**Remote-controlled tracked firefighting water cannon robot**

**Who needs it and why**
- Works and city fire brigades, for refineries, tunnels and warehouses where explosion or collapse keeps crews out.
- Sold and serviced by dealers with ordinary hand tools. Units mounted outside must be exchangeable on site without exposing the main electronics.
- 200 a year. A premium product: reliability comes before cost.

**Water**
- 40 L/s at 0.8 MPa at the nozzle; water parts tested at 12 bar.
- Jet, wide fog and foam.
- Aims at least 80° to each side, and from level to 75° up. Holds its aim when power fails.
- Fed by two DN65 hoses; hose and nozzle threads 2.5 inch NH (77.9 mm, pitch 3.387 mm).

**Driving**
- Tows two charged 60 m hoses, 2.5 kN of drag on the level, at 1.1 m/s or more.
- Should also advance with the jet on.
- Climbs 25° without hoses; clears 110 mm.
- One charge covers a four-hour job with 1 km of towing.

**Seeing**
- Live pictures from 1.4 m or more above the floor, and along the nozzle.

**Size**
- Stows in a vehicle bay 2,100 mm long, 1,000 mm wide and 1,400 mm high, nozzle level and hoses off.
- At most 600 kg.

**Surroundings**
- Explosive gas, group IIB, to the IEC 60079 series.
- IP67.
- Radiant heat: it must cool itself with its own water.
- An emergency stop within reach from outside.

## Design

**What pushes and pulls**

The jet sets the scale. At 0.8 MPa water leaves at √(2 × 800,000 / 1,000) = 40 m/s, so 40 kg/s push back with 1.6 kN. The hoses pull with 2.5 kN, and about 8% of the weight as rolling drag brings that to 2.9 kN. I plan on 520 kg; adding up the pieces comes nearer 560. I use 560 where weight is a burden and 500 where it helps, as some 20 of it lie right over the last wheels and don't resist tipping.

The robot is to run on tracks, and rubble shows why: four wheels on patches of 150 x 100 mm would put 92 kPa on it. Two rubber tracks 150 wide with 773 between the outer road wheels give 24 kPa, and they cross hoses. A longer track would resist tipping better but turn worse. Scrubbing at a friction of 0.7 takes 0.7 × 5,500 × 0.773 / 4 = 744 N m, or 1.10 kN a track over the 674 gauge. With half the 2.9 kN that is 2.55 kN, 322 N m at the sprocket.

Each side therefore gets a 48 V servo motor with a spring-applied brake and a 40:1 right-angle reducer: 6.4 × 40 × 0.9 = 230 N m continuous, 420 N m for 60 s. Eleven teeth at 72 pitch make an effective radius of 126, so both tracks pull 3.65 kN and run 1.32 m/s at 100 rpm. A hard-worked spot is the sprocket's key: 420 N m on a 40 shaft is 21 kN, and 3 x 33 mm of flank in the S355 hub sees 212 MPa.

Three swing arms a side give their road wheels 32 mm of lift on coil-over dampers. A front frame carries the guide wheel and first road wheel. Its damper is preloaded to 2.3 kN, so the frame stays on its stop in normal driving and folds only under a blow. Tension is set by two upper rollers on jack rods, which needs only spanners.

**A hull that must hold an explosion**

Purging the hull with air would need a supply on board for four hours, and potting doesn't suit drivers that carry 140 A. So the hull is flameproof to IEC 60079-1, designed for 10 bar from inside and welded from S355: 8 mm folded tub, 10 mm sides, three ribs. Between ribs the floor spans 120, and at 1 MPa it sees 120² / (2 × 8²) = 112 MPa. The ribs themselves may yield. The middle one spans 436 and carries 165 of floor, 165 × 436² / 8 = 3.9 kN m. Merely held at the sides, its 50 x 20 mm on the 8 mm floor see 464 MPa, and S355 yields at 345 in that thickness. The ribs must be 80 wide, which brings 317 MPa, for 6 kg more. The rear coaming's front bar, which also holds the belly hatch's edge, must be reckoned in the same way.

One lid over the whole 436 x 1,106 mm would carry 482 kN and lie under the monitor. I use two hatches. The front one, the way to fuses, board and battery, carries 407 x 367 mm × 1 MPa = 149 kN inside its seal. Thirty M10 screws share that at 5 kN each. With preload and prying I estimate 24 kN on the worst, where A4-80 yields at 58 × 600 = 35 kN. The rear hatch lies in the belly, so motors and reducers come out downward without disturbing the monitor. Both seats are milled after welding and give 25 mm of flat flame path. At the drive shafts the path is 0.2 on the diameter over 26 mm.

The roof behind the monitor spans 436. Taken as a strip that is merely held at the sides, a mast plate 16 thick would see 6 × 436² / (8 × 16²) = 557 MPa, above S355's yield, and 10 mm sides clamp it only in part. Mast plate and top plate are therefore 25 thick: 6 × 436² / (8 × 25²) = 228 MPa. That leaves 13 mm over the motors' terminals, which rise by 10 on their way in, and 5 mm between battery and top plate. The front coaming is 30 thick, so that the hatch's seat lies 4 above the top plate and drains.

The bridge between front hatch and mast plate, 202 wide with its coaming, also holds the hatch's rear edge. Those 31 kN or so add 2.4 kN m to its own 4.8, and 228 × 7.2 / 4.8 = 342 MPa is all that S355 bears at 25 thick, so top plate and front coaming are of S460, which yields at 440.

**Aiming without a brake**

The jet's line crosses both the pan and the tilt axis, so recoil turns neither. What remains is weight: about 14 kg of nozzle, tube and water some 0.3 m out, 40 N m at the tilt. A spur drive would need a brake in each axis. A worm with a 3° lead holds by friction, down to a coefficient of about 0.05, and the hexagon on its end takes a hand crank. Through 48 teeth at 0.38 efficiency the motors give 6 × 48 × 0.38 = 109 N m at the tilt and 51 N m at the pan. Both swivels use the same housing, spindle, worm and bronze wheel.

The waterway turns three times at radii of 55 to 58 on a 76 pipe. That is too tight for bending tube, so it is investment-cast in 304 round a soluble core, like the elbows and the inlet fork. Water runs at 12 to 13 m/s in there, so the hoses must bring more than 0.8 MPa. An automatic drain sits at the fork's lowest point.

In the nozzle a baffle leaves a ring gap of 1,170 mm². The sleeve round it slides 20 mm: forward it gathers the jet, back it lets teeth break the water into fog. The foam tube clamps to the sleeve with three set screws. A spray head on the waterway throws two cones of mist over deck and tracks; a 0.25 mesh keeps its 0.5 slits clear.

**Seeing over it all**

A fixed mast with its lens at 1.4 m would stand taller than the bay. A tube on a Tr16 x 4 screw lifts the head by 450 instead, and the screw holds it without power down to a friction of about 0.09. Greased bronze may come close to that, so it is to be tested; if the head sinks, the lift's motor needs a brake.

**Making, wiring, putting together**

At 200 a year I avoid costly tooling. Plate is laser-cut, folded and welded; round pieces are turned; only the water bends, inlet fork, lamp hood and camera head are cast. Tyres and barrel rims justify simple moulds. Tracks, dampers, motors, reducers, worm wheels, couplings, cameras and battery are bought.

Ten outside leads each end in a plug on a flameproof hull socket, so a unit changes with the hull shut. Conduits to the turret keep slack for the whole pan and tilt, and the head's cable hangs in a loop behind the mast inside a guard. The stop button opens the main contactor and drops the track brakes.

The hull is welded, machined and fitted with its sockets. Drives, battery and electronics tray follow, and every inside lead is plugged in before the hatches close. Then come feed pipe, mast, rear deck, running gear, tracks and monitor. The front deck slides on last. For service the tray lifts out first, then the battery slides forward and up.

**Against the brief**

- Flow: sized for 40 L/s; 1,000 mm² of ideal jet in 1,170 allows a coefficient of 0.86. To be tested, with the inlet pressure it needs.
- 12 bar: the 5 mm pipe wall sees 8 MPa. Swivel seals to be tested.
- Jet, fog, foam: all provided, their patterns to be tested. Foam needs its concentrate already mixed into the water. Wide fog is missed while the foam tube is on, as it comes off only by hand, which nobody can do near the fire. Either the tube gets a remote release, or the buyer agrees to choose before the start; I have yet to ask.
- Hoses and threads: met, with 2.5 inch NH nipples at both inlets and at the nozzle, and DN65 couplings on the inlets.
- Aim: met, 90° each way and 0 to 89°. Holding without power under vibration is to be tested.
- Towing: pull and speed met, 3.65 kN against 2.9, at 1.32 m/s. It needs a grip of 2.5 / 4.9 = 0.51, to be tested on wet floors. The robot has no water valve, so the jet is shut off at the pump, and the hoses are towed full but without pressure. Towing them under pressure is missed, as the jet would run and the pull be capped; that takes a shut-off valve between inlet fork and pressure switch.
- Advancing with the jet on: missed at full hose drag. A level jet tips with 1,600 × 0.625 = 1,000 N m and the hoses with 2,500 × 0.402 = 1,005. The weight, which I estimate 260 ahead of the last wheel, rights 1,280. Under a level jet it may drag only 0.7 kN. It tows with the jet off and sprays standing, which takes a grip of 0.33. An attitude sensor eases the tracks if the nose lifts. At 0.7 kN no margin is left, so a flameproof pressure switch on the feed pipe, wired through spare ways of the right latch's socket, makes the controller cap the tracks' pull while water runs; tests set the value. Is advancing with so little hose enough for the buyer?
- 25° climb: pull met, 2.72 kN needed; grip and balance to be tested.
- Clearance: met at rest, 125 under the belly hatch's screws. When a bump drives the rear dampers onto their stops, it falls below 100 for a moment, which misses the 110. That stays open: the rear dampers need a shorter stroke or the hull more height, and how far the hoses' pull lowers the tail has to be worked out.
- Energy: met on paper. Towing takes 1.0 kWh and four hours at 150 W take 0.6, of 2.88.
- Views: 1.60 m with the mast up, met. Along the nozzle, missed with the foam tube on, which hides the middle of the picture; the mast camera then aims. The nozzle camera must move above the nozzle, its lens clear of the tube's 230 rim, and its sweep be checked.
- Bay: met, 1,833 x 824 x 1,246.
- Mass: to be weighed. I estimate 520 to 560 kg. The wider ribs add 6, and certified outside units and a shut-off valve may add to that.
- Explosive gas: missed as it stands. Lamps, nose camera, microphone, sensors, end switches, junction boxes, terminal block and hose latches are types without an explosion rating, and must give way to certified ones, whose size, weight and wiring have to be worked out. The hull at 10 bar is to be tested, but only with the wider ribs; by the sum above those of 50 may yield.
- IP67: to be tested.
- Self-cooling: missed while the jet is off, towing included, as the spray head has pressure only when the jet runs. Its feed must branch off ahead of the shut-off valve. With the jet on, to be tested in heat.
- Emergency stop: met, at the rear left.
- Service: met for the units on the ten sockets; missed for alarm, key switch and charging socket, which are wired through the wall, so the hull must be opened for them. They too need plugs on flameproof wall sockets, the last two for 58 V and 20 A. Under stop button and antennas a potted bushing keeps the hull shut, but how their leads part above it has to be worked out. Hand tools do for screws and nuts, with a pin spanner for the nozzle; pressed bearings take a press, so dealers must get them ready fitted in their units. Inside, some board plugs of equal size lie side by side and could be swapped, even the stop's with a brake's, so coding pegs let each into its own socket only. The ten outside plugs could be swapped too, the pan's with the turret's for one, so each is ordered with its socket in a coding of its own; the model draws them alike.
- Cost: not costed.

One more tight spot, until the nozzle camera moves up: it passes about 9 mm over the track when level and to the side, with the upper rollers fully raised. And laser-cut covers need deburring by hand before paint.

**Open points**

Not yet in the model that follows:
- Floor ribs, rear coaming and certified outside units: these hold up its release.
- Nozzle camera, clearance over bumps, the foam tube's remote release (unless the buyer does without), the three outside plugs, the parting of the stop button's and antennas' leads, and the shut-off valve with the spray's own feed: these can follow if the buyer agrees.

design.py (build123d, millimetres) builds the pieces and their assembly, and ends with product, the parts list, where each made piece names the folder of its shop programs. Its other words: bodies: what moves as one, the first standing still; joins: how the copies of a body hold; joints: a tree, each at 0 in the pose drawn; stops: copies that meet at the end of a range; loops: pins that close a linkage; couples: gears, screws, belts and cables; springs: their two ends; cables: drawn only; order: each copy with the way it comes from, and how far; show: about six seconds of the product at work; bends: pressed aside as the other moves; yearly: how many are made in a year; spec: the ratings, loads, sizes and flows of such a product; drives: what moves each axis; tools: tool points with their payload. Part 1 of 6:

FILE: design.py
"""Tracked firefighting robot: flameproof hull, sprung running gear, water monitor with foam tube, lifting camera mast.

The nose points to -y and +x is the robot's left. The origin lies on the floor under the monitor's pan axis.
"""

import math
from collections import defaultdict, namedtuple
from functools import cache

from build123d import *


# ---------------------------------------------------------------- hull
HULL_HALF, SIDE_T, TUB_T, TUB_R = 228, 10, 8, 12
INNER_HALF = HULL_HALF - SIDE_T
NOSE_Y, TAIL_Y = -474, 648
FLOOR_Z, CHIN_Z, HULL_TOP, SIDE_TOP_Z = 139, 230, 331, 348
CHIN_ANGLE, TAIL_CHAMFER = 60, 50
TOP_T, BRIDGE_Y = 25, -70  # the top plate begins behind the front coaming
PLATE_T, PLATE_Z, PLATE_HALF, PLATE_Y, WELD_GAP = 25, 338, 200, (90, 618), 0.2  # the mast plate: thickness, top, half width, from and to
# A hatch: half its width, from y, to y, screws across and along, thickness. The front one lies on top, the rear one under the track drives
Hatch = namedtuple("Hatch", "half front rear across along thickness")
FRONT_HATCH, REAR_HATCH = Hatch(211, -459, -77, 9, 8, 15.5), Hatch(185, 150, 550, 8, 9, 19.5)
HATCH_LAP, HATCH_EDGE, HATCH_CORNER, HATCH_GRIP, HATCH_SPOT = 35, 19, 12, 13, 18  # IEC 60079-1: 25 of flame path inside the groove, 10.5 of it inside the screws
CORD_D, CORD_GROOVE, CORD_INSET = 4, (5, 3.1), 7.5  # a hatch's seal, its groove's width and depth, and its distance from the edge
COAMING_T, FRONT_COAMING_T, REAR_COAMING_Y, SEAT_DEPTH, SEAT_MARGIN, FLOOR_MARGIN = 25, 30, (130, 572), 1, 2, 8  # the seats are milled after welding
FRONT_SEAT_Z, REAR_SEAT_Z = HULL_TOP - TOP_T + FRONT_COAMING_T - SEAT_DEPTH, FLOOR_Z + TUB_T + SEAT_DEPTH
SILL_Z = FLOOR_Z + TUB_T + COAMING_T
HANDLES, HANDLE_SPAN, HANDLE_FOOT = [(x, -271) for x in (-130, 130)], 120, 10
RIB_W, RIB_T, RIBS_Y = 50, 20, (-320, -150, 10)  # between them the floor bears 10 bar
RIB_ROW, RIB_SCREW_X, EARTH_X = 13, 88, 150
RIB_Z = FLOOR_Z + TUB_T + RIB_T
# Each lead leaves the hull by a flameproof socket, whose potted tail ends in the plug for the board; that plug passes the tapped hole
SOCKET_THREAD, SOCKET_L, SOCKET_BARREL, LEAD_PLUG_H = 20, 16, (18, 5, 17), 40  # barrel: thread, from, to
BRIDGE_SOCKETS = {"pan": (194, 16), "turret": (194, -16), "nozzle": (194, -48), "nose": (-194, -42)}
MAST_SOCKETS = {"head": (58, 128), "end switches": (74, 162), "lift": (108, 128), "lift encoder": (145, 128)}  # a hand reaches them under the rear deck's open front
LATCH_SOCKETS = [(82, 540), (-82, 540)]
POST_BORE, BUSHING = 10.5, (12, 12, 5)  # a post's line bushing: thread, length, head
TAIL_PORTS = {"Main switch": (-60, 280, 22), "Charge socket": (60, 280, 24), "Breather": (0, 288, 25), "Tow eye": (0, 235, 16)}  # x, z, thread
TAIL_REACH = 26  # of switch and socket, which the reducers pass on their way out

# ---------------------------------------------------------------- deck
SHEET_T, SHEET_R = 2, 2
DECK_Z, DECK_HALF, SKIRT_Z = 461, HULL_HALF + SHEET_T, 332
LIP_Y, LIP_Z, BROW_Y, DECK_END_Y = -477, 358, -317, 477
SLOPE = math.degrees(math.atan2(DECK_Z - LIP_Z, BROW_Y - LIP_Y))
SKIRT_SCREW_Z, SKIRT_SCREWS_Y = 340, (-420, -290, -180, -70, 50, 165, 300, 435)
CONDUIT_HOLE = (180, -45, 56)
CONDUIT_SLOT = 20  # lets the front deck slide off its conduits
HOOD_RIDGE = (65, 65, 56, 158)  # half width in front and behind, height, length; its sides are parallel
HOOD_WING = (118, 155, 50, 102)
HOOD_WALL, HOOD_FACE = 3, 6
HOOD_SCREWS = [(x, 82) for x in (-108, -40, 40, 108)]
NOSE_PORTS = [("Lamp", -93, 23, 24), ("Nose camera", -22, 19, 24), ("Range sensor", 26, 17, 16), ("Lamp", 93, 23, 24)]  # x, height over the lip, thread
TAIL_COVER_HALF, TAIL_COVER_Y, TAIL_COVER_Z, TAIL_FOOT = 102, 606, 473, 18
TAIL_SCREWS = [(side * (TAIL_COVER_HALF + 12), y) for side in (1, -1) for y in (490, 585)]
ANTENNAS, ANTENNA_POST_H, ANTENNA_H = [(-142, 526), (142, 526)], 123, 785
STOP_AT, STOP_POST_H = (168, 585), 62
ALARM_AT = (-165, 588)

# ---------------------------------------------------------------- running gear, as (y, z)
SIDES = {"left": 1, "right": -1}
TRACK_X, TRACK_W, TRACK_LINKS = 337, 150, 40
CARCASS, TREAD, HORN_H, HORN_GAP, HORN_W = 24, 16, 26, 24, 12
ROAD_D, GUIDE_D, ROLLER_D, TYRE_T = 114, 124, 78, 7
WHEEL_W, WHEEL_GAP, CAP_T = 36, 52, 6
ROAD_Z = TREAD + CARCASS + ROAD_D / 2
ARM_L, ARM_ANGLE, ARM_W, ARM_T, ARM_PITCH, ARM_COUNT, FIRST_ARM_Y = 176, 42, 38, 20, 225, 3, -207
ARM_FLUTE = (94, 16, 3)  # length, width, depth; it leaves a rib along each edge
ARM_PIVOTS = [(FIRST_ARM_Y + k * ARM_PITCH, ROAD_Z + ARM_L * math.cos(math.radians(ARM_ANGLE))) for k in range(ARM_COUNT)]
ARM_AXLES = [(y + ARM_L * math.sin(math.radians(ARM_ANGLE)), ROAD_Z) for y, _ in ARM_PIVOTS]
FRAME_PIVOT, FRAME_AXLE, GUIDE_AXLE = (-296, 196), (-412, ROAD_Z), (-490, 288)
ROLLERS = [(-14, 385), (246, 385)]
SPROCKET, SPROCKET_TEETH, SPROCKET_ROOT, SPROCKET_TIP, SPROCKET_T, SPROCKET_WINDOWS = (560, 233), 11, 114, 133, 20, 7
WHEEL_BEARING = (20, 47, 20.6)  # 3204: bore, outside, width
ROLLER_BEARING = (15, 35, 15.9)  # 3202
WHEEL_HUB = (WHEEL_BEARING, 25, 16, 70, 58)  # bearing, axle's middle, axle's thread, cap, cap's screw circle
ROLLER_HUB = (ROLLER_BEARING, 20, 12, 58, 46)
BEARING_STEP = 7  # from a wheel's inner face to its bearing
AXLE_PRESS, BEARING_PRESS = 0.06, 0.02  # interference on the diameter; a bearing of clearance C3 takes no more, and is clamped by its cap as well
HUB_D, HUB_L, HUB_X, HUB_RECESS, HUB_CIRCLE, PIVOT_CAP_T = 80, 104, 251, 12, 64, 5
HUB_NECK, PIVOT_RING, PIVOT_CLIP = (60, 54), (47, 2), (28.6, 1.5)  # neck: diameter, length; DIN 471 30 x 1.5
PIN_D, PIN_SPIGOT, BUSH = 50, 30, (30, 38, 30, 46, 4)  # bush: bore, outside, length, flange, flange's thickness
PIN_JOURNAL = 29.88  # runs free in the bushes once they are pressed in
RAIL_T, RAIL_TOP = 15, 331
RAIL_X = HULL_HALF + RAIL_T
RAIL_SCREWS = [(-345, 240), (-255, 245), (-150, 262), (-95, 222), (-35, 255), (90, 255), (150, 222), (305, 255), (375, 222)]
STUB_L, STUB_H, STUB_Z, STUB_WALL, STUB_WIDE, STUB_NARROW = 119, 40, 305, 4, 80, 50
DAMPER_L, DAMPER_STROKE, DAMPER_LEAN, FRONT_DAMPER_LEAN, EYE_Z, EYE_BOLT, EYE_REACH = 145, 30, 3, 68, 308, 10, 28
SPRING_TOP, SPRING_L, SPRING_D, BUFFER_H = 24, 92, 46, 10
SOFT_SPRING, REAR_SPRING = (6.5, 8), (7.5, 6.5)  # wire, turns: 41 N/mm and 105 long when free; 100 N/mm and 101, which holds the hull to 2 degrees under a level jet
# The front spring is the track's recoil spring. Its 2.3 kN of preload hold the frame on its stop with 172 N m, against 64 from the ground and 89 from the drive's
# peak pull in reverse. Only a blow folds the frame, and its short stroke then frees 5 of belt
FRONT_SPRING, FRONT_STROKE = (8, 8), 10  # 106 N/mm and 114 long when free
EYES = [(-82 + k * ARM_PITCH, EYE_Z) for k in range(ARM_COUNT)]
FRONT_EYE = (EYES[0][0] - STUB_WIDE - 2 * EYE_REACH, EYE_Z)
LUG_T, LUG_W, ARM_LUG_L = 5, 28, 52
JACK_SPAN, POST_SHOULDER, POST_NECK, POST_FOOT, ROLLER_SEAT_T = 56, 15, 17, 20, 20
POST_GUIDE, POST_GUIDE_Z, POST_STEM = (35, 3), (289, 340), (27, 107)  # guide: square, wall; stem: width, reach below the axle

# ---------------------------------------------------------------- track drives
SHAFT_D, SHAFT_KEY, SHAFT_IN_X = 40, (12, 8, 5), 105  # DIN 6885: width, height, depth in the shaft
DRIVE_BEARING, DRIVE_BEARING_X = (45, 75, 20), (237, 280)  # 32009
CARTRIDGE_D, CARTRIDGE_FLANGE, CARTRIDGE_FLANGE_T, CARTRIDGE_SPIGOT, CARTRIDGE_CIRCLE = 100, 148, 18, 90, 124
BOSS_T, FLAME_GAP = 25, 0.2  # IEC 60079-1, group IIB: 0.3 on the diameter at most, over 25 or more
BOSS_X = INNER_HALF + BOSS_T
CARTRIDGE_X, COVER_T, COVER_CIRCLE, SHAFT_SEAL = (208, 303), 10, 88, (45, 62, 7)
FLANGE_RING, COVER_RING, SHIM_T = (140, 3), (75, 2), 0.5
SPROCKET_HUB_X, SPROCKET_HUB_D, END_PLATE_T = (315, 367), 70, 6
INNER_KEY, OUTER_KEY = (155, 70), (340.5, 45)  # middle x, length
REDUCER_W, REDUCER_NOSE, REDUCER_NECK, REDUCER_HOLES, REDUCER_RATIO = 120, 72, 144, 90, 40
MOTOR_W, MOTOR_L, MOTOR_CIRCLE, MOTOR_SHAFT, MOTOR_TERMINALS = 110, 255, 130, 19, 180

# ---------------------------------------------------------------- electrics
BATTERY, BATTERY_Y, BATTERY_PLUG = (340, 240, 134), -2, (156, 12, 44, 91)  # plug: width, reach, height, its middle over the ribs
BATTERY_FEET, BATTERY_SLOTS = [[(side * RIB_SCREW_X, y) for side in (-1, 1)] for y in (RIBS_Y[1] + RIB_ROW, REAR_COAMING_Y[0] + 17)]
EARTH_AT, MOUNT_H, MOUNT_NECK, MOUNT_GAP = (EARTH_X, RIBS_Y[1] + RIB_ROW), 10, 12, 5
TRAY_T, TRAY_HALF, TRAY_Y = 5, 170, (-420, -152)
TRAY_SCREWS = [(side * RIB_SCREW_X, y - RIB_ROW) for side in (-1, 1) for y in RIBS_Y[:2]]
TRAY_Z = RIB_Z + TRAY_T
BOARD, BOARD_Y, STANDOFF_H = (160, 110, 1.6), -304, 12
BOARD_HOLES = [(x, y) for x in (-75, 75) for y in (-50, 50)]
PLUGS = {"nose": (-60, -44), "pan": (-39, -44), "turret": (-13, -44), "nozzle": (13, -44), "lift": (39, -44), "lift encoder": (60, -44),
         "couplings": (-70, -20), "alarm": (-70, 0), "right brake": (-70, 20), "end switches": (70, -20), "stop": (70, 0), "left brake": (70, 20),
         "supply": (-58, 44), "video": (-42, 44), "radio": (40, 2), "contactor": (-26, 44), "drivers": (-8, 44), "head": (58, 44)}
RADIO, CONVERTER, CONTACTOR, FUSE, DRIVER = (76, 56, 24), (76, 62, 30), (60, 72, 68), (48, 72, 40), (66, 128, 55)
MODULES = [("Command radio", RADIO, 43, -390), ("Video radio", RADIO, -43, -390), ("Converter 24 V", CONVERTER, -125, -208), ("Converter 12 V", CONVERTER, 125, -208),
           ("Contactor", CONTACTOR, -46, -208), ("Main fuse", FUSE, 46, -208), ("Left driver", DRIVER, 130, -312), ("Right driver", DRIVER, -130, -312)]
NOSE_JUNCTION = (30, 90, 24)
EAR = 10

# ---------------------------------------------------------------- waterway
PIPE_D, PIPE_BORE, SWIVEL_BORE, PIPE_Z, ELBOW_R = 76, 66, 62, 402, 50
FLANGE_D, FLANGE_T = 190, 10
FEED_Z = PIPE_Z + ELBOW_R
POSTS, POST_D, POST_SPIGOT = [(x, y) for x in (-71, 71) for y in (-41, 41)], 30, 9
FORK_Y, FORK_STEM, FORK_ANGLE, FORK_L = 520, 50, 20, 125
SADDLE_Y, SADDLE_T, SADDLE_SCREWS = 440, 6, [(x, y) for x in (-55, 55) for y in (396, 408)]
NH_D, NH_PITCH, NIPPLE_L, NH_L = 77.9, 3.387, 50, 24  # 2.5 inch NH hose thread
FACE_RING, FACE_RECESS = (78, 3), 2.3
HOSE_WASHER, WASHER_ROOM = (66, 77, 4), 3.4
DRAIN_AT, DRAIN_PAD, G14, G14_PITCH, G14_SEAL = (-42, -25, -26), 24, 13.16, 1.337, (13.4, 20.6, 2)  # G 1/4, level with the bottom of the fork's bore
SWITCH_SEAT, SWITCH_Y, SWITCH_L = 50, 300, 92  # the pressure switch: its seat's distance from the main pipe's axis, its y and its length

# ---------------------------------------------------------------- swivels of pan and tilt; z runs with the water
PAN, TILT = -18, 22
PAN_LIMIT, TILT_LIMITS = 90, (0, 89)
HOUSING_D, HOUSING_H, HOUSING_CIRCLE, HOUSING_FLAT, WORM_BOSS = 130, 80, 119, 64, (58, 56)  # boss: half length, square
HOUSING_SCREWS = (50, 90, 130, 230, 270, 310)  # degrees; the gaps leave a straight driver room beside the waterway's bend
SWIVEL_BEARING, SWIVEL_BEARING_Z = (75, 105, 16), (15, 62)  # 61915
LIP_D, LIP_H, SWIVEL_CAP_T, SPINDLE_L, WEEP_D, WEEP_ANGLE = 74, 11, 6, 95, 3, 250
STOP_LUG, STOP_T, STOP_GAP, OVERRUN = (44, 54, 20), 6, 0.5, 1  # lug: inner and outer radius, width; overrun: degrees from the controller's limit to the stop
MODULE, WHEEL_TEETH, WORM_D, WORM_Z, WORM_Y, WORM_L, BACKLASH = 2, 48, 37.5, 46.5, 66.8, 44, 0.25  # the lead of 3 degrees locks down to a friction of 0.05
LEAD_ANGLE = math.degrees(math.asin(MODULE / WORM_D))
WORM_LEAD = math.pi * MODULE / math.cos(math.radians(LEAD_ANGLE))
WHEEL_FACE, WHEEL_RIM, FLANK_OVER, WHEEL_KEY, WHEEL_KEY_L = 22, 103, 14, (6, 6, 3.5), 22  # over: how far beyond the worm's axis the flanks' arcs are centred
SMALL_BEARING, WORM_BEARING = (15, 32, 9), (20, 42, 15)  # 6002 and 32004
WORM_SEAL, WORM_CAP_T, OVERRIDE_HEX, OVERRIDE_L = (16, 28, 7), 8, 13, 16  # the hexagon takes a crank or a socket of 13
WORM_SHAFT, WORM_KEY, LIFT_SHAFT = 12, (4, 4, 2.5), 8  # the gear motors' shafts; DIN 6885
GEAR_MOTOR_D, GEAR_MOTOR_L, GEAR_MOTOR_HOLES, GEAR_MOTOR_FLANGE, PILOT_H = 52, 108, 44, 6, 3
PAN_Z = FEED_Z + 2 * FLANGE_T
TILT_Y, TILT_Z = -150, 625
TILT_X = -ELBOW_R - SPINDLE_L
TILT_FLANGE_T, TILT_FLANGE_L, RETURN_R = 12, 20, 55
SPRAY_X, SPRAY_Z, VALVE_H, G34, G34_PITCH = -135, 673, 87, 26.4, 1.814  # G 3/4 pipe thread
G34_SEAL, BONNET_SCREWS, COIL_Z = (26.6, 35, 2.5), 26, 50  # bonded seal: bore, outside, thickness
G1, G1_PITCH, UNION_BORE, UNION_Z, UNION_NUT_Z = 33.25, 2.309, 19, (7, 19), (9, 27)  # G 1 union under the valve: its thread and its nut, from and to
UNION_WASHER, UNION_ROOM, STRAINER = (19, 30, 2.4), 2, (18.4, 61, 22, 1)  # strainer: diameter, length, rim, rim's thickness
SPRAY_LIPS = [(23, 48, 45, 19), (20, 113, 30, 16)]  # each slit of the spray head: radius and height of its mouth, its angle below level, radius of the room behind it
SPRAY_SLIT, SPRAY_SEATS, SPRAY_THREADS, SPRAY_H = 0.5, (66, 122), (27, 20), 133
TURRET_JUNCTION, JUNCTION_X, JUNCTION_Y = (30, 70, 26), -100, 45
PAN_BOX_Y, PAN_BOX_Z, PAN_BOX_CHAMFER, PAN_BOX_GLAND, PAN_BOX_SCREWS_Z = (-111, -50, 10), (481, 577), 30, (50, -65), (24, 64)
PAN_BOX_EARTH_X, PAN_BOX_STUDS_X = 46, (-20, 20)
TERMINALS_Y, MOTOR_GLAND_Z = -80, 522

# ---------------------------------------------------------------- nozzle; z runs from the tilt axis along the jet, y is up
BODY_Z, BODY_END, BODY_D, SLEEVE_SEAT, COLLAR_SEAT = ELBOW_R + NIPPLE_L - NH_L, 395, 96, 80, 84
COLLAR_Z, COLLAR_T, COLLAR_HALF, ACTUATOR_Y, ACTUATOR_L = 210, 26, 54, 84, 108
COLLAR_SCREWS, COLLAR_GROOVE = (45, 135), (9, 1)  # the set screws' angles, and their groove's width and depth
PIN_HOLES, PIN_HOLE, PIN_HOLES_Z = 4, (8, 6), 157  # for a pin spanner DIN 1810 B
VANES_Z, VANES_L, VANES_D, STEM_D, BAFFLE_Z, BAFFLE_T = 200, 30, 66, 14, 386, 20
SLEEVE_Z, SLEEVE_END, SLEEVE_D, SLEEVE_HEAD, SLEEVE_FLAT, SLEEVE_STROKE, FOG_TEETH = 275, 425, 106, 112, 51, 20, 24
LUG_Z, SLEEVE_LUG_T, SLEEVE_LUG_SCREWS, ROD_THREAD = 372, 6, (334, 346), 16
RING_Z, RING_L, RING_D, RING_CIRCLE, RING_SCREWS = 388, 24, 140, 122, 12
BARREL_Z, BARREL_END, BARREL_D, RIM_D, RIM_L = 580, 895, 205, 230, 22
AIR_WINDOWS, AIR_WINDOW, AIR_WINDOW_Z = 4, (64, 96, 12), 80  # width, length, corner; they pass 200 L/s of air at 0.12 kPa
CAMERA_BOX, CAMERA_BOX_Y, CAMERA_BOX_Z, CAMERA_LID_T, STRAP_T = (84, 72, 90), -91, 205, 4, 4  # level and to the side, it passes 9 over the track at its tightest
VISOR_L, VISOR_T, CAMERA_LENS_Y, CAMERA_SCREWS = 14, 3, -2, [(7, 54), (-7, 54)]
CAMERA_LID_SCREWS = [(x, y) for x in (-37, 37) for y in (-30, 30)]
CAMERA_GLANDS = [(18, -12), (-18, -12)]
COLLAR_STRAP_SCREWS, CAMERA_STRAP_Y = [(y, z) for y in (-10, 10) for z in (-6.5, 6.5)], (-76, -110)
LENS_THREAD, LENS_RING_D, LENS_RING_T = 42, 68, 10

# ---------------------------------------------------------------- mast
MAST_X, MAST_Y, MAST_STROKE = 140, 325, 450
BASE, BASE_X, BASE_WALL, BASE_TOP_Z, BLOCK_H, BLOCK_SPIGOT = (80, 120), 133, 4, 487, 26, 14
FOOT, FOOT_T, FOOT_SCREWS = (114, 176), 10, [(x, y) for x in (-43, 43) for y in (-75, 75)]
BASE_GLANDS_Z, BASE_SCREWS_X = (385, 422), (-24, 0, 24)
COLUMN_D, COLUMN_BORE, COLUMN_SOCKET, COLUMN_TOP = 56, 48, 14, 1070
LIFT_D, LIFT_BORE, NUT_H, NUT_THREAD, LEAD_SCREW_D, LEAD = 40, 34, 40, 36, 16, 4
LIFT_CLIP, LIFT_SPACER = (14.3, 1), (27, 2)  # DIN 471 15 x 1 on the lead screw; the ring round it: bore, thickness
LIFT_BEARING_Z = PILOT_H + LIFT_SPACER[1]
LIFT_SEAT = LIFT_BEARING_Z + SMALL_BEARING[2] + 0.25  # with end room, so that the motor seats on its flange
MAST_COLLAR_D, MAST_COLLAR_Z, MAST_COLLAR_SCREW_Z, MAST_SET_SCREWS = 66, (1040, 1080), 1050, (60, 180, 300)
WIPER_LEAD_ANGLE, WIPER_LEAD_R, TUBE_LEAD, COLLAR_LEAD = 20, 0.4, 2.2, 1.5  # ISO 3601-2: the wiper's lead-ins, their edges' radius and their lengths
WIPER_SLOPE = math.tan(math.radians(WIPER_LEAD_ANGLE))
END_SWITCHES_Z = (BASE_TOP_Z + 10, BASE_TOP_Z + NUT_H + MAST_STROKE - 10)  # each sees the nut 10 before its stop
GUARD_X, GUARD_Y, GUARD_Z, GUARD_KINK_Z, GUARD_FLARE = (173, 228), (331, 462), (462, 1062), 880, 10
GUARD_BACK_SCREWS_Z, GUARD_FOOT_SCREWS_Y, GUARD_FOOT_Z = (530, 680, 830, 980), (352, 372), 475
GUIDE_Y, GUIDE_T, GUIDE_SCREWS_Y = (352, 438), 16, (366, 422)
ACCESS_HOLES, ACCESS_D = [*[(y, GUARD_FOOT_Z) for y in GUARD_FOOT_SCREWS_Y], (MAST_Y, MAST_COLLAR_SCREW_Z)], 11  # a straight driver's way to the guard's three screws
GROMMET_Y, GROMMET_D, CLINCH_HOLE = 400, 10, 5.4
CLIP_Y, CLIPS_Z, CLIP_REACH, CLIP_T = 424, (620, 780), 12, 1.5
CABLE_TUBE, CABLE_TUBE_D, CABLE_TUBE_Z = (200, 378), 16, 570
HEAD_BRACKET, BRACKET_WINDOW = (44, 40, 32), (24, 12)  # width, length, height; its cheeks' windows
HEAD_Y, HEAD_Z, HEAD_H, HEAD_FLOOR_T, HEAD_WALL, HEAD_FACET, LENS_Z = 345, 1100, 90, 5, 3.5, 16, 49
HEAD_CORNERS = [(107, 0), (50, 98), (-50, 98), (-107, 0), (-50, -98), (50, -98)]
HEAD_SCREWS = [(100, 0), (57, 75), (-57, 75), (-100, 0), (-57, -75), (57, -75)]
HEAD_DRAINS, DRAIN_D = [(x, y) for x in (-30, 30) for y in (-82, 82)] + [(-88, 0), (88, 0)], 6
VENT_D, VENT_PITCH, VENTS, VENTS_AT, HEAT_PORT = 4, 8, (9, 6), (10, 38), (37, 17)
PLUG_D, PLUG_T, PLUG_CIRCLE, GAS_SENSOR, GAS_SENSOR_AT = 62, 10, 50, (36, 64, 40), (-58, 0)

# ---------------------------------------------------------------- ISO threads and fasteners
PITCH = {3: 0.5, 4: 0.7, 5: 0.8, 6: 1, 8: 1.25, 10: 1.5, 12: 1.75, 16: 2}
CLEAR = {3: 3.4, 4: 4.5, 5: 5.5, 6: 6.6, 8: 9, 10: 11, 12: 13.5}
SOCKET_HEAD = {3: 5.5, 4: 7, 5: 8.5, 6: 10, 8: 13, 10: 16, 12: 18}
HEX_KEY = {3: 2.5, 4: 3, 5: 4, 6: 5, 8: 6, 10: 8, 12: 10}
SPANNER = {4: 7, 5: 8, 6: 10, 8: 13, 10: 16, 12: 18, 16: 24}
HEX_HEAD = {4: 2.8, 5: 3.5, 6: 4, 8: 5.3, 10: 6.4}
FINE = 1.5  # pitch of glands, ports and lock nuts


# ================================================================ drawing aids

STANDING = (Align.CENTER, Align.CENTER, Align.MIN)
HANGING = (Align.CENTER, Align.CENTER, Align.MAX)


def polar(radius, angle, centre=(0, 0)):
    return centre[0] + radius * math.cos(math.radians(angle)), centre[1] + radius * math.sin(math.radians(angle))


def circle_of(diameter, count, first=0):
    """Points evenly spaced on a circle."""
    return [polar(diameter / 2, first + 360 * k / count) for k in range(count)]


def square_of(side):
    return [(x * side / 2, y * side / 2) for x in (-1, 1) for y in (-1, 1)]


def frame(origin, z_dir=(0, 0, 1), x_dir=None):
    return Plane(origin=origin, x_dir=x_dir, z_dir=z_dir).location


def path(corners, closed=False):
    """A wire through (point, size) pairs; a corner is rounded to a positive size and chamfered by a negative one."""
    runs = []
    for k, (point, size) in enumerate(corners):
        here = Vector(point)
        if not size:
            runs.append((here, None, here))
            continue
        back, ahead = ((Vector(corners[i % len(corners)][0]) - here).normalized() for i in (k - 1, k + 1))
        half = math.radians(back.get_angle(ahead)) / 2
        reach = size / math.tan(half) if size > 0 else -size
        crown = here + (back + ahead).normalized() * (size / math.sin(half) - size)
        runs.append((here + back * reach, crown if size > 0 else None, here + ahead * reach))
    edges = []
    for k, (start, crown, end) in enumerate(runs):
        if crown is not None:
            edges.append(Edge.make_three_point_arc(start, crown, end))
        elif (end - start).length > 1e-6:
            edges.append(Edge.make_line(start, end))
        following = runs[(k + 1) % len(runs)][0]
        if (closed or k + 1 < len(runs)) and (following - end).length > 1e-6:
            edges.append(Edge.make_line(end, following))
    return Wire(edges)


def outline(points):
    """A face that looks up, through corners (x, y) or (x, y, size)."""
    face = Face(path([(p[:2], p[2] if len(p) > 2 else 0) for p in points], closed=True))
    return face if face.normal_at().Z > 0 else -face


def section(points):
    """Half the section of a round piece, through corners (radius, z) or (radius, z, size)."""
    return Plane.XZ * outline(points)


def ring(bore, outside, low, high, edge=0):
    return section([(bore / 2, low, -edge), (outside / 2, low, -edge), (outside / 2, high, -edge), (bore / 2, high, -edge)])


def drill(diameter, depth):
    """A hole down from each current location."""
    Cylinder(diameter / 2, depth, align=HANGING, mode=Mode.SUBTRACT)


def tap(diameter, depth, pitch=None):
    """A blind tapped hole down from each current location, with the tap drill's end below it."""
    pitch = pitch or PITCH[diameter]
    core, end = round(diameter - pitch + 0.04, 1) / 2, depth + 2 * pitch
    shape = section([(0, 0), (diameter / 2, 0), (diameter / 2, -depth), (core, -depth), (core, -end), (0, -end - core * math.tan(math.radians(20)))])
    add(Solid.revolve(shape, 360, Axis.Z), mode=Mode.SUBTRACT)


def hexagon(across_flats):
    return outline(circle_of(across_flats / math.cos(math.radians(30)), 6))


def bend(start, width, angle, thickness=SHEET_T, radius=SHEET_R):
    """Adds a bend to the sheet and returns the plane of the flange beyond it.

    start lies on the sheet's underside with x along the bend and y the way the sheet runs on; a positive angle folds toward z.
    """
    axis = Axis((0, 0, thickness + radius if angle > 0 else -radius), (1 if angle > 0 else -1, 0, 0))
    edge = Plane.XZ * outline([(-width / 2, 0), (width / 2, 0), (width / 2, thickness), (-width / 2, thickness)])
    add(start.location * Solid.revolve(edge, abs(angle), axis))
    turn = Pos(axis.position) * Rot(angle, 0, 0) * Pos(-axis.position)
    return Plane(start.location * turn)


def run_on(plane, width, length, thickness=SHEET_T):
    """Adds a plain flange and returns the plane at its far edge."""
    extrude(plane * outline([(-width / 2, 0), (width / 2, 0), (width / 2, length), (-width / 2, length)]), thickness)
    return Plane(plane.location * Pos(0, length))


def setback(angle, thickness=SHEET_T, radius=SHEET_R):
    """From the start of a bend to the corner at which its outer faces would meet."""
    return (radius + thickness) * math.tan(math.radians(abs(angle)) / 2)


def box_tube(width, height, wall):
    """The section of a cold-formed hollow section, EN 10219."""
    def rounded(w, h, r):
        return outline([(-w / 2, -h / 2, r), (w / 2, -h / 2, r), (w / 2, h / 2, r), (-w / 2, h / 2, r)])
    return Face(rounded(width, height, 2 * wall).outer_wire(), [rounded(width - 2 * wall, height - 2 * wall, wall).outer_wire()])


def pipe(corners, diameter):
    """A solid rod along a bent centre line."""
    line = path(corners)
    start = Plane(origin=corners[0][0], z_dir=Vector(corners[1][0]) - Vector(corners[0][0]))
    return Solid.sweep(Face(Wire.make_circle(diameter / 2, start)), line)


# ================================================================ hull

def hull_profile():
    """The hull's belly from the side, from the nose to the tail."""
    chin = (CHIN_Z - FLOOR_Z) / math.tan(math.radians(CHIN_ANGLE))
    outer = TUB_R + TUB_T
    return [(NOSE_Y, CHIN_Z, outer), (NOSE_Y + chin, FLOOR_Z, outer), (TAIL_Y - TAIL_CHAMFER, FLOOR_Z, outer), (TAIL_Y, FLOOR_Z + TAIL_CHAMFER, outer)]


def hatch_screws(hatch):
    xs = [(hatch.half - HATCH_EDGE) * (2 * k / (hatch.across - 1) - 1) for k in range(hatch.across)]
    ys = [hatch.front + HATCH_EDGE + (hatch.rear - hatch.front - 2 * HATCH_EDGE) * k / (hatch.along - 1) for k in range(hatch.along)]
    return [(x, y) for x in xs for y in ys if x in (xs[0], xs[-1]) or y in (ys[0], ys[-1])]


def panel(half, front, rear, corner=0):
    return outline([(-half, front, corner), (half, front, corner), (half, rear, corner), (-half, rear, corner)])


def hatch_outline(hatch, inset=0, corner=HATCH_CORNER):
    return panel(hatch.half - inset, hatch.front + inset, hatch.rear - inset, corner)


def hatch_seat(hatch):
    return hatch_outline(hatch, -SEAT_MARGIN, HATCH_CORNER + SEAT_MARGIN)


def make_tub():
    """Nose, floor and tail in one folded plate; z = 0 is the underside."""
    (_, _, _), (chin_y, _, _), (heel_y, _, _), _ = hull_profile()
    width, back = 2 * INNER_HALF, lambda angle: setback(angle, TUB_T, TUB_R)
    with BuildPart() as tub:
        front = Plane((0, chin_y + back(CHIN_ANGLE), 0), x_dir=(-1, 0, 0), z_dir=(0, 0, 1))
        rear = run_on(Plane(front.origin), width, heel_y - back(45) - front.origin.Y, TUB_T)
        chin = (CHIN_Z - FLOOR_Z) / math.sin(math.radians(CHIN_ANGLE)) - back(CHIN_ANGLE) - back(90 - CHIN_ANGLE)
        front = run_on(bend(front, width, CHIN_ANGLE, TUB_T, TUB_R), width, chin, TUB_T)
        run_on(bend(front, width, 90 - CHIN_ANGLE, TUB_T, TUB_R), width, SIDE_TOP_Z - CHIN_Z - back(90 - CHIN_ANGLE), TUB_T)
        rear = run_on(bend(rear, width, 45, TUB_T, TUB_R), width, TAIL_CHAMFER * math.sqrt(2) - 2 * back(45), TUB_T)
        run_on(bend(rear, width, 45, TUB_T, TUB_R), width, HULL_TOP - FLOOR_Z - TAIL_CHAMFER - back(45), TUB_T)
        for x, z, thread in TAIL_PORTS.values():
            with Locations(frame((x, TAIL_Y, z - FLOOR_Z), (0, 1, 0))):
                drill(thread, TUB_T)
        extrude(hatch_outline(REAR_HATCH, -FLOOR_MARGIN, HATCH_CORNER + FLOOR_MARGIN), TUB_T, mode=Mode.SUBTRACT)
    return tub.part


def make_hull_side():
    """Drawn in the robot's y and z."""
    with BuildPart() as plate:
        extrude(outline([(NOSE_Y, SIDE_TOP_Z), *hull_profile(), (TAIL_Y, HULL_TOP), (DECK_END_Y + 20, HULL_TOP), (DECK_END_Y - 4, SIDE_TOP_Z)]), SIDE_T)
        with Locations((*SPROCKET, SIDE_T)):
            drill(CARTRIDGE_FLANGE + 2 * WELD_GAP, SIDE_T)
        with Locations(*[(y, z, SIDE_T) for y, z in RAIL_SCREWS]):
            drill(10, SIDE_T)
        with Locations(*[(y, SKIRT_SCREW_Z, SIDE_T) for y in SKIRT_SCREWS_Y]):
            drill(5, SIDE_T)
    return plate.part


def make_drive_boss(stock=0):
    """Welded through the hull's side. The cartridge's screws end blind in it from outside, the reducer's from inside, where z = 0 is. stock: what is cut away after welding."""
    bore = CARTRIDGE_SPIGOT / 2
    with BuildPart() as boss:
        revolve(section([(bore - stock, 0), (CARTRIDGE_FLANGE / 2, 0), (CARTRIDGE_FLANGE / 2, BOSS_T + stock), (bore - stock, BOSS_T + stock, -0.8 - 2 * stock)]))
        if not stock:
            with Locations((0, 0, BOSS_T)), PolarLocations(CARTRIDGE_CIRCLE / 2, 6):
                tap(10, 15)
            with Locations(*[frame((x, y, 0), (0, 0, -1)) for x, y in square_of(REDUCER_HOLES)]):
                tap(8, 12)
    return boss.part


def make_top_plate():
    """The bridge that carries the monitor, and behind it the rim round the mast plate, along which water runs off at the tail."""
    with BuildPart() as plate:
        with BuildSketch():
            add(panel(INNER_HALF, BRIDGE_Y, TAIL_Y - TUB_T))
            add(panel(PLATE_HALF + WELD_GAP, PLATE_Y[0] - WELD_GAP, PLATE_Y[1] + WELD_GAP, HATCH_CORNER + WELD_GAP), mode=Mode.SUBTRACT)
            with Locations(*BRIDGE_SOCKETS.values()):
                Circle(SOCKET_THREAD / 2, mode=Mode.SUBTRACT)
            with Locations(*POSTS):
                Circle(POST_SPIGOT / 2, mode=Mode.SUBTRACT)
        extrude(amount=TOP_T)
    return plate.part


def make_mast_plate():
    """Welded into the top plate. Carries the mast, the pipe's saddle and the tail cover in blind holes, and the sockets, antennas, alarm and stop button."""
    feet = [(BASE_X + x, MAST_Y + y) for x, y in FOOT_SCREWS]
    with BuildPart() as plate:
        extrude(panel(PLATE_HALF, *PLATE_Y, HATCH_CORNER), PLATE_T)
        with Locations(*[(x, y, PLATE_T) for x, y in (*MAST_SOCKETS.values(), *LATCH_SOCKETS, *ANTENNAS, STOP_AT, ALARM_AT)]):
            drill(SOCKET_THREAD, PLATE_T)
        for diameter, places in ((6, feet + SADDLE_SCREWS), (5, TAIL_SCREWS)):
            with Locations(*[(x, y, PLATE_T) for x, y in places]):
                tap(diameter, 7.5)
    return plate.part


def coaming(hatch, front, rear, thickness=COAMING_T):
    """The frame of a hatch's opening, from side to side of the hull, with the seat on top and blind holes in it."""
    with BuildPart() as part:
        with BuildSketch():
            add(panel(INNER_HALF, front, rear))
            add(hatch_outline(hatch, HATCH_LAP), mode=Mode.SUBTRACT)
        extrude(amount=thickness)
        extrude(Pos(0, 0, thickness) * hatch_seat(hatch), -SEAT_DEPTH, mode=Mode.SUBTRACT)
        with Locations(*[(x, y, thickness - SEAT_DEPTH) for x, y in hatch_screws(hatch)]):
            tap(10, 14.5)
    return part.part


def make_front_coaming():
    """Its rim is milled down to the top plate's level, so that the seat stands proud and drains."""
    with BuildPart() as part:
        add(coaming(FRONT_HATCH, NOSE_Y + TUB_T, BRIDGE_Y, FRONT_COAMING_T))
        with BuildSketch(Plane.XY.offset(TOP_T)):
            add(panel(INNER_HALF, NOSE_Y + TUB_T, BRIDGE_Y))
            add(hatch_outline(FRONT_HATCH), mode=Mode.SUBTRACT)
        extrude(amount=FRONT_COAMING_T - TOP_T, mode=Mode.SUBTRACT)
    return part.part


def make_rear_coaming():
    """Lies on the floor with its seat down, and takes the battery's rear mounts in its back."""
    with BuildPart() as part:
        add(coaming(REAR_HATCH, *REAR_COAMING_Y))
        with Locations(*[frame((x, y, 0), (0, 0, -1)) for x, y in BATTERY_SLOTS]):
            tap(6, 12)
    return part.part


def make_monitor_post():
    height = FEED_Z - HULL_TOP
    with BuildPart() as post:
        revolve(section([(0, -8), (POST_SPIGOT / 2 - 0.1, -8, -1), (POST_SPIGOT / 2 - 0.1, 0), (POST_D / 2, 0), (POST_D / 2, height, -0.5), (0, height)]))
        with Locations((0, 0, height)):
            tap(10, 20)
    return post.part


def make_floor_rib():
    """Stiffens the floor, carries battery and tray, and leads the tray's heat to the hull."""
    with BuildPart() as rib:
        Box(2 * INNER_HALF, RIB_W, RIB_T, align=STANDING)
        with Locations(*[(x * RIB_SCREW_X, y * RIB_ROW, RIB_T) for x in (-1, 1) for y in (-1, 1)], (EARTH_X, RIB_ROW, RIB_T)):
            drill(6, RIB_T)
    return rib.part


def hatch_plate(hatch):
    """Lies metal to metal on its seat. The seal runs outside the screws, and keeps them and the greased flame path dry."""
    half = CORD_GROOVE[0] / 2
    with BuildPart() as plate:
        extrude(hatch_outline(hatch), hatch.thickness)
        with BuildSketch():
            add(hatch_outline(hatch, CORD_INSET - half, HATCH_CORNER + half))
            add(hatch_outline(hatch, CORD_INSET + half, HATCH_CORNER - half), mode=Mode.SUBTRACT)
        extrude(amount=CORD_GROOVE[1], mode=Mode.SUBTRACT)
        with Locations(*[(x, y, hatch.thickness) for x, y in hatch_screws(hatch)]):
            drill(CLEAR[10], hatch.thickness)
            drill(HATCH_SPOT, hatch.thickness - HATCH_GRIP)
    return plate.part


def handle_screws():
    return [(x, y + way * HANDLE_SPAN / 2) for x, y in HANDLES for way in (-1, 1)]


def make_front_hatch():
    """The way to the fuses, to every plug and to the battery."""
    with BuildPart() as hatch:
        add(hatch_plate(FRONT_HATCH))
        with Locations(*[(x, y, FRONT_HATCH.thickness) for x, y in handle_screws()]):
            tap(6, 7.5)
    return hatch.part


def make_rear_hatch():
    """The way from below to the track motors, their brakes and encoders, and the reducers. It carries nothing, and its screws are sunk against knocks."""
    return hatch_plate(REAR_HATCH)


def make_tray():
    """Lies flat on two ribs, right under the front hatch."""
    with BuildPart() as tray:
        with BuildSketch():
            add(outline([(side * TRAY_HALF, y, 6) for side, y in ((-1, TRAY_Y[0]), (1, TRAY_Y[0]), (1, TRAY_Y[1]), (-1, TRAY_Y[1]))]))
            with Locations(*TRAY_SCREWS):
                Circle(CLEAR[6] / 2, mode=Mode.SUBTRACT)
            with Locations(*[(x, BOARD_Y + y) for x, y in BOARD_HOLES]):
                Circle(4.2 / 2, mode=Mode.SUBTRACT)
            with Locations(*[(x, y + ear) for _, size, x, y in MODULES for ear in ears(size)]):
                Circle(4 / 2, mode=Mode.SUBTRACT)
        extrude(amount=TRAY_T)
    return tray.part


def make_control_board():
    with BuildPart() as board:
        with BuildSketch():
            Rectangle(*BOARD[:2])
            with Locations(*BOARD_HOLES):
                Circle(3.2 / 2, mode=Mode.SUBTRACT)
        extrude(amount=BOARD[2])
    return board.part


def standpipe(height, thread, outside):
    """A hollow post that screws into the mast plate and takes a fitting on top; a line bushing shuts its foot."""
    bore, foot, (bushing, length, _) = POST_BORE / 2, SOCKET_THREAD / 2, BUSHING
    with BuildPart() as post:
        revolve(section([(bushing / 2, -SOCKET_L), (foot, -SOCKET_L, -1), (foot, -3), (foot - 1.2, -3), (foot - 1.2, 0), (outside / 2, 0, -0.5), (outside / 2, height, -6), (thread / 2, height),
                         (thread / 2, height - 14), (thread / 2 - 0.75, height - 14), (thread / 2 - 0.75, height - 30), (bore, height - 30), (bore, length + 2.5 - SOCKET_L), (bushing / 2, length + 2.5 - SOCKET_L)]))
    return post.part


def make_antenna_post():
    return standpipe(ANTENNA_POST_H, 16, 40)


def make_stop_post():
    return standpipe(STOP_POST_H, 22, 44)


# ================================================================ deck; z = 0 is the underside of its top

def skirt(side, from_y, to_y, nose=()):
    """Folds a side of the deck down. nose: further corners (y, z) ahead of the bend."""
    start = Plane((side * (DECK_HALF - setback(90)), (from_y + to_y) / 2, 0), x_dir=(0, -side, 0), z_dir=(0, 0, 1))
    wall = bend(start, to_y - from_y, -90)
    top = DECK_Z - setback(90)

    def flat(y, z):
        return side * (start.origin.Y - y), top - z
    extrude(wall * outline([flat(*corner) for corner in [(to_y, top), (from_y, top), *(nose or [(from_y, SKIRT_Z)]), (to_y, SKIRT_Z)]]), SHEET_T)
    first = nose[-1][0] if nose else from_y
    with Locations(*[wall.location * Pos(*flat(y, SKIRT_SCREW_Z), SHEET_T) for y in SKIRT_SCREWS_Y if first < y < to_y]):
        drill(CLEAR[5], SHEET_T)


def make_front_deck():
    flat_half, brow = DECK_HALF - setback(90), BROW_Y + setback(SLOPE)
    rise = math.tan(math.radians(SLOPE))
    under = SHEET_T / math.cos(math.radians(SLOPE)) + 0.4  # from the slope's top face down to the skirt's edge
    nose_y = LIP_Y + SHEET_T + 0.4
    nose = [(BROW_Y - (setback(90) - under) / rise, DECK_Z - setback(90)), (nose_y, LIP_Z + (nose_y - LIP_Y) * rise - under), (nose_y, SKIRT_Z)]
    slope_l = math.hypot(BROW_Y - LIP_Y, DECK_Z - LIP_Z) - setback(SLOPE) - setback(90 - SLOPE)
    with BuildPart() as deck:
        with BuildSketch():
            Polygon((-flat_half, -0.5), (-flat_half, brow), (flat_half, brow), (flat_half, -0.5), align=None)
            Circle(FLANGE_D / 2 + 2, mode=Mode.SUBTRACT)
            with Locations(CONDUIT_HOLE[:2]):
                Circle(CONDUIT_HOLE[2] / 2, mode=Mode.SUBTRACT)
                Rectangle(CONDUIT_SLOT, -CONDUIT_HOLE[1], align=(Align.CENTER, Align.MIN), mode=Mode.SUBTRACT)
        extrude(amount=SHEET_T)
        for side in SIDES.values():
            skirt(side, brow + 4, -0.5, nose)
        slope = bend(Plane((0, brow, 0), x_dir=(-1, 0, 0), z_dir=(0, 0, 1)), 2 * flat_half - 4, -SLOPE)
        lip = bend(run_on(slope, 2 * HULL_HALF, slope_l), 2 * HULL_HALF, SLOPE - 90)
        run_on(lip, 2 * HULL_HALF, LIP_Z - SKIRT_Z - setback(90 - SLOPE))
        on_slope = Plane(Pos(0, 0, SHEET_T - DECK_Z) * HOOD_PLACE)
        with BuildSketch(on_slope):  # the window for the lamps and the hood's screws
            with Locations((0, 39)):
                RectangleRounded(220, 58, 5)
            with Locations(*HOOD_SCREWS):
                Circle(CLEAR[4] / 2)
        extrude(amount=-SHEET_T, mode=Mode.SUBTRACT)
    return deck.part


def make_rear_deck():
    flat_half, end = DECK_HALF - setback(90), DECK_END_Y - setback(90)
    with BuildPart() as deck:
        with BuildSketch():
            Polygon((-flat_half, 0.5), (flat_half, 0.5), (flat_half, end), (-flat_half, end), align=None)
            Circle(FLANGE_D / 2 + 2, mode=Mode.SUBTRACT)
            with Locations((BASE_X, MAST_Y)):
                RectangleRounded(BASE[0] + 3, BASE[1] + 3, 6, mode=Mode.SUBTRACT)
            with Locations((CABLE_TUBE[0], 430)):  # the cables' way into the guard
                Circle(20, mode=Mode.SUBTRACT)
        extrude(amount=SHEET_T)
        for side in SIDES.values():
            skirt(side, 0.5, end - 3)
        back = bend(Plane((0, end, 0)), 2 * flat_half - 6, -90)
        half, depth, notch = flat_half - 3, DECK_Z - setback(90) - SIDE_TOP_Z - 1, PIPE_D / 2 + 3
        top = DECK_Z - setback(90) - PIPE_Z - notch
        extrude(back * outline([(-half, 0), (half, 0), (half, depth), (notch, depth), (notch, top, notch), (-notch, top, notch), (-notch, depth), (-half, depth)]), SHEET_T)
    return deck.part

def make_tail_cover():
    """Covers the fork; y = 0 is its front edge."""
    half, length = TAIL_COVER_HALF - setback(90), TAIL_COVER_Y - DECK_END_Y - 1 - setback(90)
    with BuildPart() as cover:
        end = run_on(Plane.XY, 2 * half, length)
        run_on(bend(end, 2 * half - 6, -90), 2 * half - 6, 24)
        for side in SIDES.values():
            wall = bend(Plane((side * half, (length - 3) / 2, 0), x_dir=(0, -side, 0), z_dir=(0, 0, 1)), length - 3, -90)
            foot = bend(run_on(wall, length - 3, TAIL_COVER_Z - PLATE_Z - 2 * setback(90)), length - 3, 90)
            run_on(foot, length - 3, TAIL_FOOT - 2)
        with Locations(*[(x, y - DECK_END_Y - 1, PLATE_Z + 2 * SHEET_T - TAIL_COVER_Z) for x, y in TAIL_SCREWS]):
            drill(CLEAR[5], SHEET_T)
    return cover.part


HOOD_PLACE = Pos(0, LIP_Y, LIP_Z) * Rot(SLOPE, 0, 0)
HOOD_UPRIGHT = Rot(-SLOPE, 0, 0)  # the robot's own directions, seen from the hood


def hood_block(sizes, wall=0):
    """One wedge of the hood, or with a wall the room under it."""
    front, rear, height, length = sizes
    start, tip = HOOD_FACE * bool(wall), length * math.tan(math.radians(SLOPE)) + HOOD_WALL
    heel = polar(12, SLOPE - 90, (length, tip - 1.4 * wall))
    plan = outline([(wall - front, start), (front - wall, start), (rear - wall, heel[0]), (wall - rear, heel[0])])
    side = Plane.YZ * outline([(0, -10), (heel[0], -10), heel, (length, tip - 1.4 * wall), (0, height - 1.4 * wall)])
    return HOOD_UPRIGHT * (Solid.extrude(Pos(0, 0, -20) * plan, (0, 0, 160)) & Solid.extrude(Pos(-200, 0, 0) * side, (400, 0, 0)))


def make_hood(ports=True):
    """The raised lamp housing on the nose; z = 0 lies on the slope."""
    rooms = [hood_block(sizes, HOOD_WALL) for sizes in (HOOD_RIDGE, HOOD_WING)]
    with BuildPart() as hood:
        for sizes in (HOOD_RIDGE, HOOD_WING):
            add(hood_block(sizes))
        skin = hood.part
        for room in rooms:
            add(room, mode=Mode.SUBTRACT)
        for x, y in HOOD_SCREWS:
            add(Solid.make_cylinder(5.5, 60, Plane((x, y, 0))) & skin)
        split(bisect_by=Plane.XY)
        if ports:
            with Locations(*[frame((x, y, 0), (0, 0, -1)) for x, y in HOOD_SCREWS]):
                tap(4, 9)
            for _, x, height, thread in NOSE_PORTS:
                with Locations(HOOD_UPRIGHT * frame((x, 0, height), (0, -1, 0))):
                    drill(thread, HOOD_FACE)
    return hood.part


# ================================================================ running gear

def track_wheels():
    """The wheels that the track runs round, as (centre, radius), against the clock."""
    return [(ARM_AXLES[-1], ROAD_D / 2), (SPROCKET, SPROCKET_ROOT), (ROLLERS[1], ROLLER_D / 2), (ROLLERS[0], ROLLER_D / 2), (GUIDE_AXLE, GUIDE_D / 2), (FRAME_AXLE, ROAD_D / 2)]


def track_wraps():
    """For each wheel (centre, radius, angle at which the track runs on, angle at which it runs off)."""
    wheels, leaves = track_wheels(), []
    for (a, ra), (b, rb) in zip(wheels, wheels[1:] + wheels[:1]):
        leaves.append(math.degrees(math.atan2(b[1] - a[1], b[0] - a[0]) - math.acos((ra - rb) / math.dist(a, b))))
    return [(centre, radius, leaves[k - 1], leaves[k - 1] + (leaves[k] - leaves[k - 1]) % 360) for k, (centre, radius) in enumerate(wheels)]


def track_loop(out):
    """The edges of the loop that lies so far outside the wheels, from where it runs onto the sprocket."""
    wraps, edges = track_wraps(), []
    wraps = wraps[1:] + wraps[:1]
    for (centre, radius, on, off), (following, next_radius, _, _) in zip(wraps, wraps[1:] + wraps[:1]):
        edges.append(Edge.make_three_point_arc(*[polar(radius + out, angle, centre) for angle in (on, (on + off) / 2, off)]))
        edges.append(Edge.make_line(polar(radius + out, off, centre), polar(next_radius + out, off, following)))
    return edges


def track_links(shift=0):
    """A place for each link on the track's middle line: x along the track, y inward."""
    edges = track_loop(CARCASS / 2)
    pitch, places = sum(edge.length for edge in edges) / TRACK_LINKS, []
    for k in range(TRACK_LINKS):
        run = (k + shift) * pitch
        for edge in edges:
            if run <= edge.length:
                places.append(frame(edge.position_at(run / edge.length), x_dir=edge.tangent_at(run / edge.length)))
                break
            run -= edge.length
    return places


def make_track():
    """Rubber track 150 x 72 x 40, drawn in the robot's y and z."""
    inner, outer = CARCASS / 2, -CARCASS / 2
    horn = Solid.extrude(outline([(-17, inner - 4), (17, inner - 4), (8, inner + HORN_H), (-8, inner + HORN_H)]), (0, 0, HORN_W))
    pocket = Solid.extrude(Pos(0, 0, -HORN_GAP / 2) * outline([(-24, inner + 8), (-13, outer + 3), (13, outer + 3), (24, inner + 8)]), (0, 0, HORN_GAP))
    lug = Pos(-7, 0, -6) * outline([(-19, outer + 8), (-10, outer - TREAD), (10, outer - TREAD), (19, outer + 8)])
    lugs = [Solid.extrude(lug, (14, 0, TRACK_W / 2 + 5)), Solid.extrude(Pos(0, 0, 12) * lug, (14, 0, -TRACK_W / 2 - 5))]
    with BuildPart() as track:
        extrude(Face(Wire(track_loop(CARCASS)), [Wire(track_loop(0))]), TRACK_W / 2, both=True)
        add([place * lug for shift, lug in zip((0.25, 0.75), lugs) for place in track_links(shift)])
        add([place * pocket for place in track_links()], mode=Mode.SUBTRACT)
        add([place * Pos(0, 0, z) * horn for place in track_links(0.5) for z in (HORN_GAP / 2, -HORN_GAP / 2 - HORN_W)])
    return track.part


def make_sprocket():
    tooth, base = 360 / SPROCKET_TEETH, 9.5
    with BuildPart() as sprocket:
        with BuildSketch():
            Circle(SPROCKET_ROOT)
            with PolarLocations(0, SPROCKET_TEETH):
                add(outline([polar(SPROCKET_ROOT - 3, -base), (SPROCKET_TIP, -8.5, 6), (SPROCKET_TIP, 8.5, 6), polar(SPROCKET_ROOT - 3, base)]))
            with PolarLocations(72, SPROCKET_WINDOWS, start_angle=tooth / 2):
                add(outline([(-22, -8, 5), (6, -19, 5), (19, -10, 5), (19, 10, 5), (6, 19, 5), (-22, 8, 5)]), mode=Mode.SUBTRACT)
            Circle(SPROCKET_HUB_D / 2 + 0.2, mode=Mode.SUBTRACT)
        extrude(amount=SPROCKET_T)
    return sprocket.part


def keyway(bore, key, length, count=1):
    """Cuts a hub's keyways, the first on +x."""
    with PolarLocations(0, count):
        Box(bore / 2 + key[1] - key[2] + 0.3, key[0], length, align=(Align.MIN, Align.CENTER, Align.MIN), mode=Mode.SUBTRACT)


def key_seat(diameter, key, z, length, angle=0):
    """Cuts a shaft's key seat, so far round from +x."""
    seat = outline([(-key[0] / 2, -length / 2, key[0] / 2), (key[0] / 2, -length / 2, key[0] / 2), (key[0] / 2, length / 2, key[0] / 2), (-key[0] / 2, length / 2, key[0] / 2)])
    extrude(Rot(0, 0, angle) * (Plane.YZ.offset(diameter / 2 - key[2]) * Pos(0, z) * seat), key[1], mode=Mode.SUBTRACT)


def make_sprocket_hub():
    length = SPROCKET_HUB_X[1] - SPROCKET_HUB_X[0]
    with BuildPart() as hub:
        revolve(section([(SHAFT_D / 2, 0, -0.3), (SPROCKET_HUB_D / 2, 0, -1), (SPROCKET_HUB_D / 2, length, -1), (SHAFT_D / 2, length, -1)]))
        keyway(SHAFT_D, SHAFT_KEY, length)
    return hub.part


def make_end_plate():
    with BuildPart() as plate:
        revolve(section([(CLEAR[12] / 2, 0), (27, 0, -0.5), (27, END_PLATE_T, -2), (CLEAR[12] / 2, END_PLATE_T)]))
    return plate.part


def make_output_shaft(stock=0):
    """z is the distance from the robot's middle. stock: what the lathe leaves on the bearing seats for grinding."""
    (inner, outer), (bore, _, width) = DRIVE_BEARING_X, DRIVE_BEARING
    end, seat, journal = SPROCKET_HUB_X[1] - 1, bore / 2 + 0.01 + stock, SHAFT_D / 2 - 0.02
    with BuildPart() as shaft:
        revolve(section([(0, SHAFT_IN_X), (journal, SHAFT_IN_X, -1), (journal, CARTRIDGE_X[0] - 1), (seat, CARTRIDGE_X[0] - 1, -1), (seat, inner + width), (27, inner + width, -0.5),
                         (27, outer, -0.5), (seat, outer), (seat, SPROCKET_HUB_X[0], -0.5), (journal, SPROCKET_HUB_X[0]), (journal, end, -1), (0, end)]))
        for middle, length in (INNER_KEY, OUTER_KEY):
            key_seat(SHAFT_D, SHAFT_KEY, middle, length)
        with Locations((0, 0, end)):
            tap(12, 24)
    return shaft.part


def make_cartridge():
    """Bearing housing of a sprocket; its narrow bore is the flame path, 26 long. One O-ring lies round its flange, one in its mouth. z is the distance from the robot's middle."""
    (start, end), flange_z, gap = CARTRIDGE_X, BOSS_X + CARTRIDGE_FLANGE_T, (DRIVE_BEARING[0] + 0.02 + FLAME_GAP) / 2
    spigot, seat, rebate = CARTRIDGE_SPIGOT / 2 - 0.03, (DRIVE_BEARING[1] - BEARING_PRESS) / 2, FLANGE_RING[0] / 2
    with BuildPart() as cartridge:
        revolve(section([(gap, start, -0.5), (spigot, start, -1), (spigot, BOSS_X), (rebate, BOSS_X), (rebate, BOSS_X + FACE_RECESS), (CARTRIDGE_FLANGE / 2, BOSS_X + FACE_RECESS),
                         (CARTRIDGE_FLANGE / 2, flange_z, -1), (CARTRIDGE_D / 2, flange_z, 2), (CARTRIDGE_D / 2, end, -0.5), (seat, end, -1.4 * COVER_RING[1]), (seat, DRIVE_BEARING_X[0]),
                         (seat - 4, DRIVE_BEARING_X[0]), (seat - 4, DRIVE_BEARING_X[0] - 2), (gap, DRIVE_BEARING_X[0] - 2)]))
        with Locations((0, 0, flange_z)), PolarLocations(CARTRIDGE_CIRCLE / 2, 6):
            drill(CLEAR[10], CARTRIDGE_FLANGE_T)
        with Locations((0, 0, end)), PolarLocations(COVER_CIRCLE / 2, 6, start_angle=30):
            tap(5, 12)
    return cartridge.part


def make_seal_cover():
    """Bears on the outer bearing through the shim that sets its play."""
    spigot, seat = DRIVE_BEARING_X[1] + DRIVE_BEARING[2] + SHIM_T - CARTRIDGE_X[1], DRIVE_BEARING[1] / 2
    seal_z = COVER_T - 2 - SHAFT_SEAL[2]
    with BuildPart() as cover:
        revolve(section([(seat - 4, spigot), (seat - 0.06, spigot, -0.5), (seat - 0.06, 0), (CARTRIDGE_D / 2, 0), (CARTRIDGE_D / 2, COVER_T, -1), (23.5, COVER_T), (23.5, COVER_T - 2),
                         (SHAFT_SEAL[1] / 2, COVER_T - 2), (SHAFT_SEAL[1] / 2, seal_z - 1, -0.5), (seat - 4, seal_z - 1)]))
        with Locations((0, 0, COVER_T)), PolarLocations(COVER_CIRCLE / 2, 6, start_angle=30):
            drill(CLEAR[5], COVER_T)
    return cover.part
